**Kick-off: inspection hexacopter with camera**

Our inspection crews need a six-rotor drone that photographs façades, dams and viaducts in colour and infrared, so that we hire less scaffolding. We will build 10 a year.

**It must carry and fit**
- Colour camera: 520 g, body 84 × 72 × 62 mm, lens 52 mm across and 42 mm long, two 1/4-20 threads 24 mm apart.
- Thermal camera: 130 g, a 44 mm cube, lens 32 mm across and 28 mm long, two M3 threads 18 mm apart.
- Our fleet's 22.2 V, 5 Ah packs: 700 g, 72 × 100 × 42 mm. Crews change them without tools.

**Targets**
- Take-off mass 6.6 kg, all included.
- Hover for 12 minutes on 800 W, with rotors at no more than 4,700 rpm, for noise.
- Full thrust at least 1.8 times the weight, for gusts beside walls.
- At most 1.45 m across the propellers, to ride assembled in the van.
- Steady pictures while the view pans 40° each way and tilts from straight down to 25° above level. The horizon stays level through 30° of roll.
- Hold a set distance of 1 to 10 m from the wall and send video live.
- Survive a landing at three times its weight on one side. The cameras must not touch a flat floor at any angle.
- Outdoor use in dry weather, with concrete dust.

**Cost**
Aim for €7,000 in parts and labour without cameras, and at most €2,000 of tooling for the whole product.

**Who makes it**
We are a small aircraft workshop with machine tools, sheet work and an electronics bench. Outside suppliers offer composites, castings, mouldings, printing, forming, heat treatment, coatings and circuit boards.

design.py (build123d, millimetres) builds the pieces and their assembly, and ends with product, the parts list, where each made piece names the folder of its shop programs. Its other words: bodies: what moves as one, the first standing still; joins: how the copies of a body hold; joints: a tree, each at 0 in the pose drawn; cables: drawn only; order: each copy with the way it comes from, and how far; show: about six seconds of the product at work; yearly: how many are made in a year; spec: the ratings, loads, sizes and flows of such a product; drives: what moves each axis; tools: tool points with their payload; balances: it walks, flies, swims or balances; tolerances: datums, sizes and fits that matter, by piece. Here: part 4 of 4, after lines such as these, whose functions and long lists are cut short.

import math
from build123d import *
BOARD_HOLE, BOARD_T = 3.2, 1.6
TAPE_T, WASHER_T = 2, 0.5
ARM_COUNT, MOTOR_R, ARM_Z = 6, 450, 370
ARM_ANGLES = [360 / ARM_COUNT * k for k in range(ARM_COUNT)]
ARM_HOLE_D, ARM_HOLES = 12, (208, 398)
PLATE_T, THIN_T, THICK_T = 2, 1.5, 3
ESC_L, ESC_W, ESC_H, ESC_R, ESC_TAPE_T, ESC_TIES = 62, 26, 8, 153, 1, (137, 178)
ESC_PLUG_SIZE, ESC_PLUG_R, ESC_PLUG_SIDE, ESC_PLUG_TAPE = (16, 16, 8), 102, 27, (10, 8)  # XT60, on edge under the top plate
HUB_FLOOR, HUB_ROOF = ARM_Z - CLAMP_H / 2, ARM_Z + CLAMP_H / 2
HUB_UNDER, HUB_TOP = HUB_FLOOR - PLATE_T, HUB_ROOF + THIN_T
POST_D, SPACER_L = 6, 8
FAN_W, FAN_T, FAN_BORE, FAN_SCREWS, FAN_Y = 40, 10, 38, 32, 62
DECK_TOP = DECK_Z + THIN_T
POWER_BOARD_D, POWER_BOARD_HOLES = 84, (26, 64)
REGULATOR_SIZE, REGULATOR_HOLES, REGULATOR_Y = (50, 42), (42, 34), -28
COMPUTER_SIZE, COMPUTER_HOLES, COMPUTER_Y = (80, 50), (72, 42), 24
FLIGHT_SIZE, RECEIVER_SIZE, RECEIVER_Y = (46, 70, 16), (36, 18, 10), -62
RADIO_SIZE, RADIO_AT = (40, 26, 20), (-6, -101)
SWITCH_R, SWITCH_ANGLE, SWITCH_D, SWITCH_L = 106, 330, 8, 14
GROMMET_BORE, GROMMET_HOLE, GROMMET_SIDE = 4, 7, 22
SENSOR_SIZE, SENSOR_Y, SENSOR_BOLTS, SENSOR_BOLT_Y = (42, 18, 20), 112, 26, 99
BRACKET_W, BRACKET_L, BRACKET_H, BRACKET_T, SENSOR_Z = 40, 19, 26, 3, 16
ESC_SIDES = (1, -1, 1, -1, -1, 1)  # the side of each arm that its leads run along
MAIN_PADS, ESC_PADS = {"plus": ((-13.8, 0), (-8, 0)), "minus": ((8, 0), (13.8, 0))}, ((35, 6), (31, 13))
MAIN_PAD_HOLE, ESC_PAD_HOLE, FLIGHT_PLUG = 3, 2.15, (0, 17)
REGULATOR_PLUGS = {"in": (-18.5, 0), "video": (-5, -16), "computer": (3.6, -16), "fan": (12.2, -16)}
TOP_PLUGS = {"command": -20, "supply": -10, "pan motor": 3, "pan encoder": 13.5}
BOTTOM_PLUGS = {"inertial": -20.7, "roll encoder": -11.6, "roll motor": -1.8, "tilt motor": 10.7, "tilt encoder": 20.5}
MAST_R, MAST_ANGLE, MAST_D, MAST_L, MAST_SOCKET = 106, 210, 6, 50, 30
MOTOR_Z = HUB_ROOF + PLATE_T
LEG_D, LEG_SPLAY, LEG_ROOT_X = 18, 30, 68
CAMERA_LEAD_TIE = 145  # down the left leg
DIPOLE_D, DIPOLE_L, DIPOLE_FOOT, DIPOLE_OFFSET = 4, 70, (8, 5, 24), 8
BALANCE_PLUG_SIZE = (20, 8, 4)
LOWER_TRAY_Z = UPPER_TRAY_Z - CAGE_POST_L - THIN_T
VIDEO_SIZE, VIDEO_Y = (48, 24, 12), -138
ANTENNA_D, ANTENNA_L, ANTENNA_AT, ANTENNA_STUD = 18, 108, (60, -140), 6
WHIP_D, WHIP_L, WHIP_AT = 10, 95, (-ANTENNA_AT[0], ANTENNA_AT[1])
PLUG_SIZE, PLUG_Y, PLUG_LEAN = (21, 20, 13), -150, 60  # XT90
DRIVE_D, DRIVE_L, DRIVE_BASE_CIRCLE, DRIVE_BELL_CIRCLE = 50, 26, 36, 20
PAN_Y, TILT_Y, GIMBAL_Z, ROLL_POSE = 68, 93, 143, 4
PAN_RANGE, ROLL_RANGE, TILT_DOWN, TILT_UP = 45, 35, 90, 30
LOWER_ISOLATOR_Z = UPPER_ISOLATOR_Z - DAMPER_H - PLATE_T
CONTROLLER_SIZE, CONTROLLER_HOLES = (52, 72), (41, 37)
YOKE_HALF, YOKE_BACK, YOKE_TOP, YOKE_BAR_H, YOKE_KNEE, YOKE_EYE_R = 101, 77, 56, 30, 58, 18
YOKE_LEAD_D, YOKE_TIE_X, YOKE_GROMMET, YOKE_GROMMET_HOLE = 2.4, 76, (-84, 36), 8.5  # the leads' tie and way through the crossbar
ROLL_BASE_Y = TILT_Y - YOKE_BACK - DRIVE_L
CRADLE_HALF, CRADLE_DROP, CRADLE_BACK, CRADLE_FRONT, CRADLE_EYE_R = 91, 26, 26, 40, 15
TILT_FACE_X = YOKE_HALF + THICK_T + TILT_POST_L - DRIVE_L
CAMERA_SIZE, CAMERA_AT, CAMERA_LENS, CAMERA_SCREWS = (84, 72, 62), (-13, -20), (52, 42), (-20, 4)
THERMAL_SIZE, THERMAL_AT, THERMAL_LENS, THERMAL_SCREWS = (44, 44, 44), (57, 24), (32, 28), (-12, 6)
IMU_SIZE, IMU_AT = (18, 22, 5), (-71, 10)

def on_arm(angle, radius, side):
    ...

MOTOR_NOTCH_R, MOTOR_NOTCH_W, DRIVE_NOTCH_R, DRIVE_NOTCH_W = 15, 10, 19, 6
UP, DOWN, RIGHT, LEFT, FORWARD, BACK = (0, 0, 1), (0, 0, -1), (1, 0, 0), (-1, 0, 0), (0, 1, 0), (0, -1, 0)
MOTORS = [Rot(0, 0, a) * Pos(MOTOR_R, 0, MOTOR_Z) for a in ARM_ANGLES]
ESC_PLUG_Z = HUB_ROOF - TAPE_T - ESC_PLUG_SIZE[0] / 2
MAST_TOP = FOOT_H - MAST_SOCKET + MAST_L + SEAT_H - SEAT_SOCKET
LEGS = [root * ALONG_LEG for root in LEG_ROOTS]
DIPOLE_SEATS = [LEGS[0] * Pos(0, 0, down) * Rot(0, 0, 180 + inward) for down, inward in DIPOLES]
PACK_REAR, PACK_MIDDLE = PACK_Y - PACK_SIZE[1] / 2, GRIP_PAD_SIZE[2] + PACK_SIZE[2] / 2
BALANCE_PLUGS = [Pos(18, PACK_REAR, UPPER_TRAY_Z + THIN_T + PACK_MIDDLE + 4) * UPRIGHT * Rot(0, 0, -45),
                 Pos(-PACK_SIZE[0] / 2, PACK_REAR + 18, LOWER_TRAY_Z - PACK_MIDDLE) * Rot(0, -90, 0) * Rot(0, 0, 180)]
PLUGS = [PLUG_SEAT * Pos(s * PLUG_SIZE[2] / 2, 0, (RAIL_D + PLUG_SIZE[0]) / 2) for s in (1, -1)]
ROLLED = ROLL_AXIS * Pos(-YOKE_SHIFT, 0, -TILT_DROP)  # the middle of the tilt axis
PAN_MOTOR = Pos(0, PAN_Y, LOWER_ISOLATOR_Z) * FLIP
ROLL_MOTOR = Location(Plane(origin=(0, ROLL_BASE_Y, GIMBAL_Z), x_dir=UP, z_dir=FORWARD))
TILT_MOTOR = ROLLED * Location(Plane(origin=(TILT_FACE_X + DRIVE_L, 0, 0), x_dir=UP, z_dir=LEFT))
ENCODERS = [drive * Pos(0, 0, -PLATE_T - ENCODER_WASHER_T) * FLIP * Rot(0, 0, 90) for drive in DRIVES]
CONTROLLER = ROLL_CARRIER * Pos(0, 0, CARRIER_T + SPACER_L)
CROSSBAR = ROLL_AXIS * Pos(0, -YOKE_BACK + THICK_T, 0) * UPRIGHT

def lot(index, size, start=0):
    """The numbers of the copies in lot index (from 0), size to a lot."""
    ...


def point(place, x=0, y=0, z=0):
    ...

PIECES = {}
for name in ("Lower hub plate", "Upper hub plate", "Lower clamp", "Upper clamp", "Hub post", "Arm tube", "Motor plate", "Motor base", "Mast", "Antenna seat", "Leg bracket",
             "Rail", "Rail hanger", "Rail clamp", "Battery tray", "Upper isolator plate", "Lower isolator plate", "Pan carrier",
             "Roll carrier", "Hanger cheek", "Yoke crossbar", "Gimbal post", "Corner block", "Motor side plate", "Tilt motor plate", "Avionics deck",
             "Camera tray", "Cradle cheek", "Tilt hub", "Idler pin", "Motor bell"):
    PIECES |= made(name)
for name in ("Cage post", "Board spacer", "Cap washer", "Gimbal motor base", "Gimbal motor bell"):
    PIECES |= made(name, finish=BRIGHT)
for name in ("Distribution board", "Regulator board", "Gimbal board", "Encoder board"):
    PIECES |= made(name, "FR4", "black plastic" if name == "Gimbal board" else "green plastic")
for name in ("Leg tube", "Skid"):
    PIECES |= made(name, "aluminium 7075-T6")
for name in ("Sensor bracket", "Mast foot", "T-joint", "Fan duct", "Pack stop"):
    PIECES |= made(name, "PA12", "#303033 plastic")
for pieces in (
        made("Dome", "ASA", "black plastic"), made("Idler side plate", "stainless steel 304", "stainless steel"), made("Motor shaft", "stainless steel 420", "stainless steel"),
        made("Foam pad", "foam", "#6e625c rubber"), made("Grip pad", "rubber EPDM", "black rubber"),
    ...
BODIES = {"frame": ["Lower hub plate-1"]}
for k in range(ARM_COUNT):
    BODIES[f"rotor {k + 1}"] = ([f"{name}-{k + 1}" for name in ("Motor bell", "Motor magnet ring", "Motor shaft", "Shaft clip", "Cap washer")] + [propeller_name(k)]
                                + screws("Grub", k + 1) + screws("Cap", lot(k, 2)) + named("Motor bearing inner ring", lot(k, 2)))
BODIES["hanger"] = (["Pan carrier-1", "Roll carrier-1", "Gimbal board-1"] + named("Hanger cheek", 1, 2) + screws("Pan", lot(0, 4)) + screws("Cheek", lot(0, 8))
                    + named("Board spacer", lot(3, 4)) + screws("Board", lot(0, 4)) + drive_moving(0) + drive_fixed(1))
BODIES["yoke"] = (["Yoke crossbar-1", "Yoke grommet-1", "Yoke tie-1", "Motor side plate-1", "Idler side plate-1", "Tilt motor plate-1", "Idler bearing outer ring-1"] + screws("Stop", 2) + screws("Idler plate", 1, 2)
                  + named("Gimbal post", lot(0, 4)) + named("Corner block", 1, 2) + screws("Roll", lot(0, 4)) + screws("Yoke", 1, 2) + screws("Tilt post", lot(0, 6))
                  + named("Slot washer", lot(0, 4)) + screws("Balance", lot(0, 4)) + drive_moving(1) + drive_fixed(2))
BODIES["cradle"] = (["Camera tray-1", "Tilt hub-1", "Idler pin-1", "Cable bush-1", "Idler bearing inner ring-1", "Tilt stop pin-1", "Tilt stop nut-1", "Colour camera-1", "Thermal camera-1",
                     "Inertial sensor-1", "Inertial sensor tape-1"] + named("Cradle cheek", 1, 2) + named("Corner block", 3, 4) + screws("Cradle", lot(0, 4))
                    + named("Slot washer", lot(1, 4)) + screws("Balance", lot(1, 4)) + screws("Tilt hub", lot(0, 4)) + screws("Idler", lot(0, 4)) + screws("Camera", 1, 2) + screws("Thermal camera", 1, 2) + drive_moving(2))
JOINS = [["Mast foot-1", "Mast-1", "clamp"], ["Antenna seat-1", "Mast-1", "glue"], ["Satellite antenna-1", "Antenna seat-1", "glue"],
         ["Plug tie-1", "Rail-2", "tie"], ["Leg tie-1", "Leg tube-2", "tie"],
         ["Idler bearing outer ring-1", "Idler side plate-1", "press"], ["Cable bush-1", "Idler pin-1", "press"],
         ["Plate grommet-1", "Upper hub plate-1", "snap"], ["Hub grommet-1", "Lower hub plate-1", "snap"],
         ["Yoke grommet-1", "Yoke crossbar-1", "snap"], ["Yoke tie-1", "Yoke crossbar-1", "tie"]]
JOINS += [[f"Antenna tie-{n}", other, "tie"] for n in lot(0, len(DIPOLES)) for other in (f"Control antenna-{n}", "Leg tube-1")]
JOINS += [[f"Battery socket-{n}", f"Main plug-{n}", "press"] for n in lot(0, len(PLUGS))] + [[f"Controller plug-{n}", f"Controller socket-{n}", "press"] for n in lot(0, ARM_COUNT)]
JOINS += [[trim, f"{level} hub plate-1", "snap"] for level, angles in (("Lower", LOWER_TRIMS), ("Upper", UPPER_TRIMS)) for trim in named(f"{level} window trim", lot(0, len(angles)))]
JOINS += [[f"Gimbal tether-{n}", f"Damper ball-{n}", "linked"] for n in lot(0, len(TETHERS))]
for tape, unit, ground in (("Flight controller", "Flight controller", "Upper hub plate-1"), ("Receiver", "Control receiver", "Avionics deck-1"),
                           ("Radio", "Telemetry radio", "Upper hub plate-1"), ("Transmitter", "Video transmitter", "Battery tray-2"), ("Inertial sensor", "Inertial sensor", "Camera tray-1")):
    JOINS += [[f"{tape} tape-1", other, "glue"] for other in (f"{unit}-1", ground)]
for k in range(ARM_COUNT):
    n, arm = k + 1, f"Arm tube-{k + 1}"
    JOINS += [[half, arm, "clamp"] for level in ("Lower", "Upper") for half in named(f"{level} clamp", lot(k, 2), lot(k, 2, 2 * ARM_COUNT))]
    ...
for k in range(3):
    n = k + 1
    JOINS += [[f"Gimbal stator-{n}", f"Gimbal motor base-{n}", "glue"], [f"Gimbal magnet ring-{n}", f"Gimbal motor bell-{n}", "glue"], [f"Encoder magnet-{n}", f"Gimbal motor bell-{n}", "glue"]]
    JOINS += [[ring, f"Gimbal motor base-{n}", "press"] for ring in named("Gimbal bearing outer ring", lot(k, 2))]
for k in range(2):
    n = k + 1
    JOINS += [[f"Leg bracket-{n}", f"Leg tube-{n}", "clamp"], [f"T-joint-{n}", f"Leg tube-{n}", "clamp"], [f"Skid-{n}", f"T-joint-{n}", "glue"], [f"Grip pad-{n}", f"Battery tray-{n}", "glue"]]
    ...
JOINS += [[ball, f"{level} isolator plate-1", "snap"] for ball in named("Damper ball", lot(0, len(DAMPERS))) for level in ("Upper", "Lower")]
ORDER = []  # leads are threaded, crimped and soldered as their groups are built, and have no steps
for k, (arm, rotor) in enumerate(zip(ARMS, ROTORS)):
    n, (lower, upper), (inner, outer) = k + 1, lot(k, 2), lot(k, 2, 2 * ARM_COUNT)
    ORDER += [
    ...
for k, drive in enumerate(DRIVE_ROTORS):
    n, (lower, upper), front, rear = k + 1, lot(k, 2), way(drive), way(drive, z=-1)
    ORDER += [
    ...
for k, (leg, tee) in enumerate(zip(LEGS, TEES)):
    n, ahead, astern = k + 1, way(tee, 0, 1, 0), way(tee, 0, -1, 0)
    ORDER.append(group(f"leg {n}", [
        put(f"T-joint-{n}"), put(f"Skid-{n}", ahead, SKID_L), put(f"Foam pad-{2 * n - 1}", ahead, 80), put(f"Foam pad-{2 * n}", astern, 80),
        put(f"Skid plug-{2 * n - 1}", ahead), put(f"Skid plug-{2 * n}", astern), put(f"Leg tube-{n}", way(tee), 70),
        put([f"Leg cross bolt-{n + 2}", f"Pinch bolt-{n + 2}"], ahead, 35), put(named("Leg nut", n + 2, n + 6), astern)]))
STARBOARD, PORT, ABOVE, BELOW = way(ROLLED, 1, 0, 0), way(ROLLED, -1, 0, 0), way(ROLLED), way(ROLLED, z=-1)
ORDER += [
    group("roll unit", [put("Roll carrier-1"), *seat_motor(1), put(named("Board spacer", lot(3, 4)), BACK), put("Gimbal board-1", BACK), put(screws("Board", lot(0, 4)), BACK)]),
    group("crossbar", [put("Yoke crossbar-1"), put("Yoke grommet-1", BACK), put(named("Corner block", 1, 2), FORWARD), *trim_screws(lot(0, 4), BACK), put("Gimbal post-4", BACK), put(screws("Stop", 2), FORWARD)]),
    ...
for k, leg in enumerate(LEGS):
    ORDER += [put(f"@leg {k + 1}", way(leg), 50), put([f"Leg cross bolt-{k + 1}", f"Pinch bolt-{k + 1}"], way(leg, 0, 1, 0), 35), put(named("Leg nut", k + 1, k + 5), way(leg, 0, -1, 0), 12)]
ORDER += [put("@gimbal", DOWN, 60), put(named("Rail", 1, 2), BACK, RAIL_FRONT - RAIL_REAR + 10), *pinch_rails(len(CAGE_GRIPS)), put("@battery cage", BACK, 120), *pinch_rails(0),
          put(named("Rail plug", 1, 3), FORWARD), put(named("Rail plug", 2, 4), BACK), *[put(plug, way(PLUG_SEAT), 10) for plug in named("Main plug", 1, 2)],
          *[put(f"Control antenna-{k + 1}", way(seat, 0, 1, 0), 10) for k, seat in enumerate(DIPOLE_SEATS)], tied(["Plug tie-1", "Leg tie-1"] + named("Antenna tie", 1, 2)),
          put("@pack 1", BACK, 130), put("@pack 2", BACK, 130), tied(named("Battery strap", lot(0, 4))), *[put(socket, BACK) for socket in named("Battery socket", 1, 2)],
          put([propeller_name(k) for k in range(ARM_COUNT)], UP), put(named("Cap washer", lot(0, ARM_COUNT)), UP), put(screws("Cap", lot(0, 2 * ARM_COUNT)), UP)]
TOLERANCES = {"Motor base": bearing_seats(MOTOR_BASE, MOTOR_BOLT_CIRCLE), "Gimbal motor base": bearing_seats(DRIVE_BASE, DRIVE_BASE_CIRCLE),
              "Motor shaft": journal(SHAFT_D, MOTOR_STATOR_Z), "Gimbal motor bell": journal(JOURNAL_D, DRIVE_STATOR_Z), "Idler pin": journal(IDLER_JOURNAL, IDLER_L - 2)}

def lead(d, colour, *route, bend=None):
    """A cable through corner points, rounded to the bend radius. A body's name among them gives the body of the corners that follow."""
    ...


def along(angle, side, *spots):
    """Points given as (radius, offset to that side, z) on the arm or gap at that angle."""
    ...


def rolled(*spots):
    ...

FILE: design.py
def regulator(plug, top):
    x, y = REGULATOR_PLUGS[plug]
    return (x, REGULATOR_Y + y, DECK_TOP + SPACER_L + BOARD_T), (x, REGULATOR_Y + y, top)


def controller(plug, reach):
    x, side = (TOP_PLUGS[plug], 1) if plug in TOP_PLUGS else (BOTTOM_PLUGS[plug], -1)
    return "hanger", *(point(CONTROLLER, x, side * (CONTROLLER_SIZE[1] / 2 + out), BOARD_T + 2.2) for out in (-2, reach))


# Rails
#   22.2 V, 44 A in hover and 146 A for seconds with every drive at its peak: two 6S 5 Ah packs, each by its own 12 AWG pair and its own XT90-S anti-spark socket and plug
#   (22 and 73 A of their 90 A) -> distribution board, which puts them in parallel. The two plugs are the main isolator, and each pack's own protection is this rail's only fuse.
#   The packs are charged singly, by socket and balance plug, and go in at the same voltage.
#   22.2 V, 23 A each at full thrust: distribution board -> 16 AWG pair with an XT60 (60 A) -> 40 A speed controller -> bullet plugs -> three 16 AWG wires inside the arm -> rotor motor.
#   5 V, 1.1 A: a 2 A converter on the distribution board, on a 2 A fuse of its own -> latched JST GH, two 1 A contacts to a pole -> flight controller,
#   which feeds satellite receiver, control receiver, telemetry radio, range sensor and arming switch by their leads. No fault in the payload can open this fuse.
#   22.2 V, 1.2 A, fused at 3 A: distribution board -> latched Micro-Fit (5 A) -> regulator board.
#   12 V, 1.9 A of 3 A: regulator board -> three JST XH (3 A), all 12 V -> computer (whose camera port feeds both cameras), video transmitter and fan.
#   22.2 V, 2.2 A with all three gimbal motors at 1.5 A and 5.9 A at their 2.5 A peak (6.6 A from empty packs), fused at 8 A: distribution board -> latched JST VH (10 A)
#   -> 20 AWG pair -> gimbal board.
#   3.3 V, 0.1 A: gimbal board -> three encoders and the cradle's inertial sensor.
# Drivers and inputs
#   Each speed controller takes its throttle from the flight controller; these outputs stay off until the arming switch is pressed, and the radio's kill switch cuts them.
#   Pan, roll and tilt motor each have a three-phase bridge on the gimbal board (1.75 A, 2.5 A peak) and a JST XH (3 A). The peak takes 17 V across 6.8 ohm, and the controller
#   pulses no more than that; their encoders go to its analogue inputs, the inertial sensor to its I2C port.
#   The pack voltage reaches the flight controller from a divider on the distribution board. Serial links run from the computer to the flight controller, and from there to the gimbal board.
#   Coaxial leads run from the control receiver to its two dipoles on the right leg, and from the telemetry radio and the video transmitter to their antennas under the lower tray.
PAD_Z, FLIGHT_Z, PORT_Z = HUB_FLOOR + SPACER_L + BOARD_T, HUB_TOP + TAPE_T + FLIGHT_SIZE[2] / 2, DECK_TOP + SPACER_L + 5

FLIGHT_X, FLIGHT_Y, PORT_X, OUTLET_Y = FLIGHT_SIZE[0] / 2, FLIGHT_SIZE[1] / 2, COMPUTER_SIZE[0] / 2, POWER_BOARD_D / 2 - 3
VIDEO_Z, RECEIVER_Z = LOWER_TRAY_Z + THIN_T + TAPE_T + VIDEO_SIZE[2] / 2, DECK_TOP + TAPE_T + RECEIVER_SIZE[2] / 2
YOKE_LEAD_Y, YOKE_LEAD_Z, PHASE_PITCH = -YOKE_BACK - YOKE_LEAD_D / 2, YOKE_TOP - YOKE_BAR_H + YOKE_LEAD_D, 3.1
CABLES = []
MAIN_RUNS = {"plus": (([(-66, -114, 344)], -76), ([(-72, -114, 327), (-71, -95, 344)], -68)),  # corners on the way over the rail, and the y from which a wire runs straight to its pad
             "minus": (([(-56.5, -125, 333.5), (-55, -114, 338), (-45, -100, 338)], -52), ([(-63, -105, 322), (-61, -88, 338), (-32, -80, 338)], -42))}
for k, (plug, pack_z) in enumerate(zip(PLUGS, (282, 216))):
    for colour, pole, tier, pack_x, behind in (("red", "plus", 1, -30, -190), ("black", "minus", -1, -23, -184)):
        (pin_x, _, pin_z), (run, turn), pad = point(plug, z=tier * PLUG_SIZE[0] / 4), MAIN_RUNS[pole][k], MAIN_PADS[pole][1 - k]
        CABLES += [lead(4.4, colour, (pack_x, PACK_REAR, pack_z), (pack_x, behind, pack_z), (pin_x, behind, pin_z), (pin_x, PLUG_Y - PLUG_SIZE[1], pin_z), bend=14),
                   lead(4.4, colour, (pin_x, PLUG_Y + PLUG_SIZE[1], pin_z), *run, (pad[0], turn, run[-1][2]), (*pad, run[-1][2]), (*pad, PAD_Z - BOARD_T), bend=14)]
    CABLES.append(lead(1.6, "#7a1c24", *(point(BALANCE_PLUGS[k], *spot) for spot in ((0, BALANCE_PLUG_SIZE[1] / 2, 2), (0, 12, 2), (4, 12, 14), (14, 0, 14), (14, 0, 0)))))
for angle, side in zip(ARM_ANGLES, ESC_SIDES):
    inner, outer, (plus, minus) = ESC_R - ESC_L / 2, ESC_R + ESC_L / 2, ESC_PADS
    rise_x, rise_y = on_arm(angle, 70, side * 30)
    for colour, pad, tier, entry in (("red", plus, 1, 8), ("black", minus, -1, 21)):
        z = ESC_PLUG_Z + tier * ESC_PLUG_SIZE[0] / 4
        CABLES += [lead(3, colour, *along(angle, side, (*pad, PAD_Z), (*pad, z + 2 * (tier < 0)), (49, 25, z + 2 * (tier < 0)), (76, ESC_PLUG_SIDE, z), (ESC_PLUG_R - ESC_PLUG_SIZE[1], ESC_PLUG_SIDE, z))),
                   lead(3, colour, *along(angle, side, (ESC_PLUG_R + ESC_PLUG_SIZE[1], ESC_PLUG_SIDE, z), (inner + entry, ESC_PLUG_SIDE, z), (inner + entry + 2, ESC_W / 2, 386)))]
    CABLES.append(lead(2, "black", *along(angle, side, (inner, 9, 385), (114, 13, 382), (114, 24, 364), (70, 30, 364), (70, 30, FLIGHT_Z - 2)), (math.copysign(FLIGHT_X, rise_x), rise_y * 0.45, FLIGHT_Z - 2)))
    for phase in (-PHASE_PITCH, 0, PHASE_PITCH):
        CABLES.append(lead(3, "black", *along(angle, 1, *((radius, phase, z) for radius, z in (
            (outer, 386), (ARM_HOLES[0] - 1, 386), (ARM_HOLES[0] + 5, 364), (ARM_HOLES[1] - 6, 364), (ARM_HOLES[1] + 2, MOTOR_Z + 2), (MOTOR_R - MOTOR_NOTCH_R + 1, MOTOR_Z + 2)))), bend=10))
CABLES += [
    # under the dome
    lead(3, "red", (0, -OUTLET_Y, PAD_Z + 2.2), (0, -65, PAD_Z + 2.2), (0, -65, 410), (-51, -40, 410), (-54, -28, 456), *regulator("in", 456)[::-1]),
    lead(3, "red", (*FLIGHT_PLUG, PAD_Z), (*FLIGHT_PLUG, 380), (0, 66, 380), (0, 66, FLIGHT_Z + 3), (0, FLIGHT_Y, FLIGHT_Z + 3), bend=10),
    lead(3, "red", *regulator("computer", 456), (61, -28, 456), (61, 16.5, PORT_Z), (PORT_X, 16.5, PORT_Z)),
    lead(2, "red", *regulator("fan", 448), (47, -24, 448), (47, FAN_Y - FAN_T / 2, 448), (FAN_W / 2, FAN_Y - FAN_T / 2, 448)),
    lead(2.4, "black", (PORT_X, 31.5, PORT_Z), (53, 31.5, PORT_Z), (53, 31.5, FLIGHT_Z + 5), (FLIGHT_X, 29, FLIGHT_Z + 5)),
    lead(2.4, "black", (-RECEIVER_SIZE[0] / 2, RECEIVER_Y, RECEIVER_Z), (-50, -54, RECEIVER_Z), (-50, -48, FLIGHT_Z + 5), (-FLIGHT_X, -29, FLIGHT_Z + 5)),
    lead(2.4, "black", (-10, RADIO_AT[1] + RADIO_SIZE[1] / 2, 374), (-10, -76, 374), (-10, -76, FLIGHT_Z), (-10, -FLIGHT_Y, FLIGHT_Z)),
    lead(3, "black", (0, SENSOR_Y, HUB_FLOOR + SENSOR_Z), (0, 100, HUB_FLOOR + SENSOR_Z), (9, 77, HUB_FLOOR + SENSOR_Z), (9, 77, FLIGHT_Z), (9, FLIGHT_Y, FLIGHT_Z)),
    lead(2, "black", *along(SWITCH_ANGLE, 1, (SWITCH_R, 0, HUB_TOP - SWITCH_L), (SWITCH_R, 0, 362), (94, 7, 362), (66, -2, 362), (66, -2, FLIGHT_Z + 2)), (FLIGHT_X, -17, FLIGHT_Z + 2)),
    lead(2.4, "black", *along(MAST_ANGLE, 1, (MAST_R, GROMMET_SIDE, HUB_TOP + MAST_TOP), (MAST_R, GROMMET_SIDE, 368), (92, 9, 368), (66, 0, 368), (66, 0, FLIGHT_Z + 2)), (-FLIGHT_X, -17, FLIGHT_Z + 2)),
    # video transmitter and antennas
    lead(2.4, "black", *regulator("video", 448), (6, -76, 448), (6, -76, 343), (73, -84, 343), (73, -88, VIDEO_Z), (42, -92, VIDEO_Z), (42, -131, VIDEO_Z), (VIDEO_SIZE[0] / 2, -131, VIDEO_Z)),
    lead(2.4, "blue", (-PORT_X, 16.5, PORT_Z), (-68, 14, PORT_Z), (-68, -38, 415), (-68, -38, 340), (-76, -74, 300), (-74, -88, VIDEO_Z + 3), (-42, -92, VIDEO_Z + 3), (-42, -138, VIDEO_Z), (-VIDEO_SIZE[0] / 2, -138, VIDEO_Z)),
    lead(2.4, "black", (VIDEO_SIZE[0] / 2, -143, VIDEO_Z), (37, -143, VIDEO_Z), (42, -143, 256), (*ANTENNA_AT, 256), (*ANTENNA_AT, LOWER_TRAY_Z + 8)),
    lead(2.4, "black", (-20, RADIO_AT[1] - RADIO_SIZE[1] / 2, 370), (-20, -126, 370), (-32, -126, 338), (-40, -126, 321), (-48, -131, 295), (-48, -131, 259), (*WHIP_AT, 251), (*WHIP_AT, LOWER_TRAY_Z + 8)),
    lead(2.4, "black", (RECEIVER_SIZE[0] / 2, RECEIVER_Y - 4, RECEIVER_Z), (52, -58, RECEIVER_Z), *along(330, 1, (79, 11, 408), (79, 11, 345)), (112, -26, 345), (140, -10, 350), (192, 0, 328),
         *(point(DIPOLE_SEATS[0], 0, (LEG_D + DIPOLE_FOOT[1]) / 2, -DIPOLE_FOOT[2] / 2 - up) for up in (12, 0)), bend=12),
    lead(3, "black", (RECEIVER_SIZE[0] / 2, RECEIVER_Y + 4, RECEIVER_Z), (52, -50, RECEIVER_Z), *along(330, 1, (71, 7.5, 408), (71, 7.5, 335)), (112, -26, 338), (156, 8, 300),
         *(point(DIPOLE_SEATS[1], out, (LEG_D + DIPOLE_FOOT[1]) / 2, DIPOLE_FOOT[2] / 2 + down) for out, down in ((24, 14), (0, 14), (0, 0))), bend=11),
    # gimbal
    lead(4, "blue", (0, OUTLET_Y, PAD_Z + 4), (0, 72, PAD_Z + 4), (0, 72, 338), (-28, 14, 338), (-30, -22, 302), (-84, -26, 285), (-60, -24, 250), "hanger", (TOP_PLUGS["supply"], -27, 275), *controller("supply", 54)[:0:-1], bend=14),
    lead(2.4, "black", (-FLIGHT_X, 17, FLIGHT_Z), (-72, 35, FLIGHT_Z), (-72, 37, 374), (-124, 50, 374), (-146, 92, 372), (-110, 84, 368), (-66, 46, 366), (-66, 46, 330),
         point(LEGS[1], 0, -14, 88), (-86, 8, 279), (-62, -10, 268), "hanger", (TOP_PLUGS["command"], -21, 258), *controller("command", 40)[:0:-1], bend=12),
    lead(2.4, "black", *controller("pan motor", 86), (-30, -6, 272), "frame", (-66, 24, 264), (-66, PAN_Y, LOWER_ISOLATOR_Z - 2.5), (-DRIVE_NOTCH_R, PAN_Y, LOWER_ISOLATOR_Z - 2.5), bend=20),
    lead(1.6, "black", *controller("pan encoder", 86), (34, -6, 272), "frame", (68, 24, 264), (68, PAN_Y, 298), (0, PAN_Y, 302), point(ENCODERS[0], z=BOARD_T), bend=12),
    lead(2.4, "black", *controller("roll motor", 13), (0, ROLL_BASE_Y + 2.5, 94), (0, ROLL_BASE_Y + 2.5, GIMBAL_Z - DRIVE_NOTCH_R)),
    lead(1.6, "black", *controller("roll encoder", 9), (0, ROLL_BASE_Y - 10, 98), (0, ROLL_BASE_Y - 10, GIMBAL_Z), point(ENCODERS[1], z=BOARD_T)),
    # this loop is kept short, so that it passes the right leg at every pan and roll
    lead(YOKE_LEAD_D, "black", *controller("tilt motor", 31), (50, -23, 76), "yoke", *rolled((56, YOKE_LEAD_Y, YOKE_LEAD_Z), (122, YOKE_LEAD_Y, YOKE_LEAD_Z), (168, -24, 24), (166, 0, -37), (TILT_FACE_X + DRIVE_L - 2.5, 0, -37),
         (TILT_FACE_X + DRIVE_L - 2.5, 0, -DRIVE_NOTCH_R)), bend=20),
    lead(YOKE_LEAD_D, "#2a9db0", *controller("tilt encoder", 26), (44, -23, 81), "yoke", *rolled((50, YOKE_LEAD_Y, YOKE_LEAD_Z + 2.6), (114, YOKE_LEAD_Y, YOKE_LEAD_Z + 2.6), (146, -22, 8), (146, 0, 0)),
         point(ENCODERS[2], z=BOARD_T), bend=14),
    lead(YOKE_LEAD_D, "red", *controller("inertial", 26), (-44, -23, 81), "yoke", *(point(CROSSBAR, x, YOKE_GROMMET[1], z) for x, z in ((-56, 16), (YOKE_GROMMET[0], 16), (YOKE_GROMMET[0], -15))), *rolled((-80, -12, 16)),
         "cradle", *rolled(*((IMU_AT[0], IMU_AT[1] - IMU_SIZE[1] / 2 - back, PLATE_T + TAPE_T + IMU_SIZE[2] / 2 - CRADLE_DROP) for back in (24, 0))), bend=11),
    lead(3.6, "black", (-PORT_X, 31.5, PORT_Z), (-62, 36, PORT_Z), (-62, 36, 335), point(LEGS[1], 0, -11.1, 90), point(LEGS[1], 0, -11.1, CAMERA_LEAD_TIE + 22), (-168, 30, 201), (-146, 140, 222), (-132, 142, 182),
         "cradle", *rolled((-128, 0, 0), (-76, 0, 0), (-71, -30, 12), (CAMERA_AT[0] - CAMERA_SIZE[0] / 2, -30, 12)), bend=20),
    lead(3, "black", "cradle", *rolled((CAMERA_AT[0] + CAMERA_SIZE[0] / 2, -24, -12), (THERMAL_AT[0], -24, -12), (THERMAL_AT[0], THERMAL_AT[1] - THERMAL_SIZE[1] / 2, -12)))]

product = {
    "name": "Inspection hexacopter drone with camera gimbal",
    "yearly": 10,
    "pieces": PIECES,
    "bodies": BODIES,
    "joins": JOINS,
    # The gimbal's ranges are the controller's; its posts and pin stop it 2 to 5 degrees beyond them.
    "joints": [{"name": f"rotor {k + 1}", "type": "hinge", "on": "frame", "moves": f"rotor {k + 1}", "at": point(motor), "axis": list(UP)} for k, motor in enumerate(MOTORS)] + [
        {"name": "pan", "type": "hinge", "on": "frame", "moves": "hanger", "at": point(PAN_MOTOR), "axis": list(UP), "range": [-PAN_RANGE, PAN_RANGE]},
        {"name": "roll", "type": "hinge", "on": "hanger", "moves": "yoke", "at": point(ROLL_MOTOR), "axis": list(FORWARD), "range": [-ROLL_RANGE - ROLL_POSE, ROLL_RANGE - ROLL_POSE]},
        {"name": "tilt", "type": "hinge", "on": "yoke", "moves": "cradle", "at": point(TILT_MOTOR), "axis": STARBOARD, "range": [-TILT_DOWN, TILT_UP]}],
    "drives": [{"joint": f"rotor {n}", "by": [f"Motor stator-{n}", f"Motor magnet ring-{n}"], "rated": 0.38, "peak": 0.58, "speed": 6600 * 6} for n in lot(0, ARM_COUNT)]
    + [{"joint": joint, "by": [f"Gimbal stator-{n}", f"Gimbal magnet ring-{n}"], "rated": 0.3, "peak": 0.5, "speed": speed} for n, joint, speed in ((1, "pan", 60), (2, "roll", 90), (3, "tilt", 90))],
    "tools": [{"on": "Colour camera-1", "at": point(ROLLED), "payload_kg": 0.65}],
    "balances": True,
    "cables": CABLES,
    "order": ORDER,
    "tolerances": TOLERANCES,
    "show": [{"move": {f"rotor {k + 1}": (-1) ** k * 1080 * (step + 1) for k in range(ARM_COUNT)} | gimbal, "seconds": 1.4, "steady": True} for step, gimbal in enumerate((
        {"pan": 40, "roll": -ROLL_POSE, "tilt": 25}, {"pan": -40, "roll": 15, "tilt": 0}, {"pan": -20, "roll": -25, "tilt": -45}, {"pan": 20, "roll": -ROLL_POSE, "tilt": -85},
        {"pan": 0, "roll": 0, "tilt": 0}))],
    "spec": {"grams": 6600, "volts": 22.2, "watts": 800, "run_hours": 0.2, "use": "outdoor", "rpm": 4700, "mates": [["Colour camera-1", "1/4-20"]]},
}
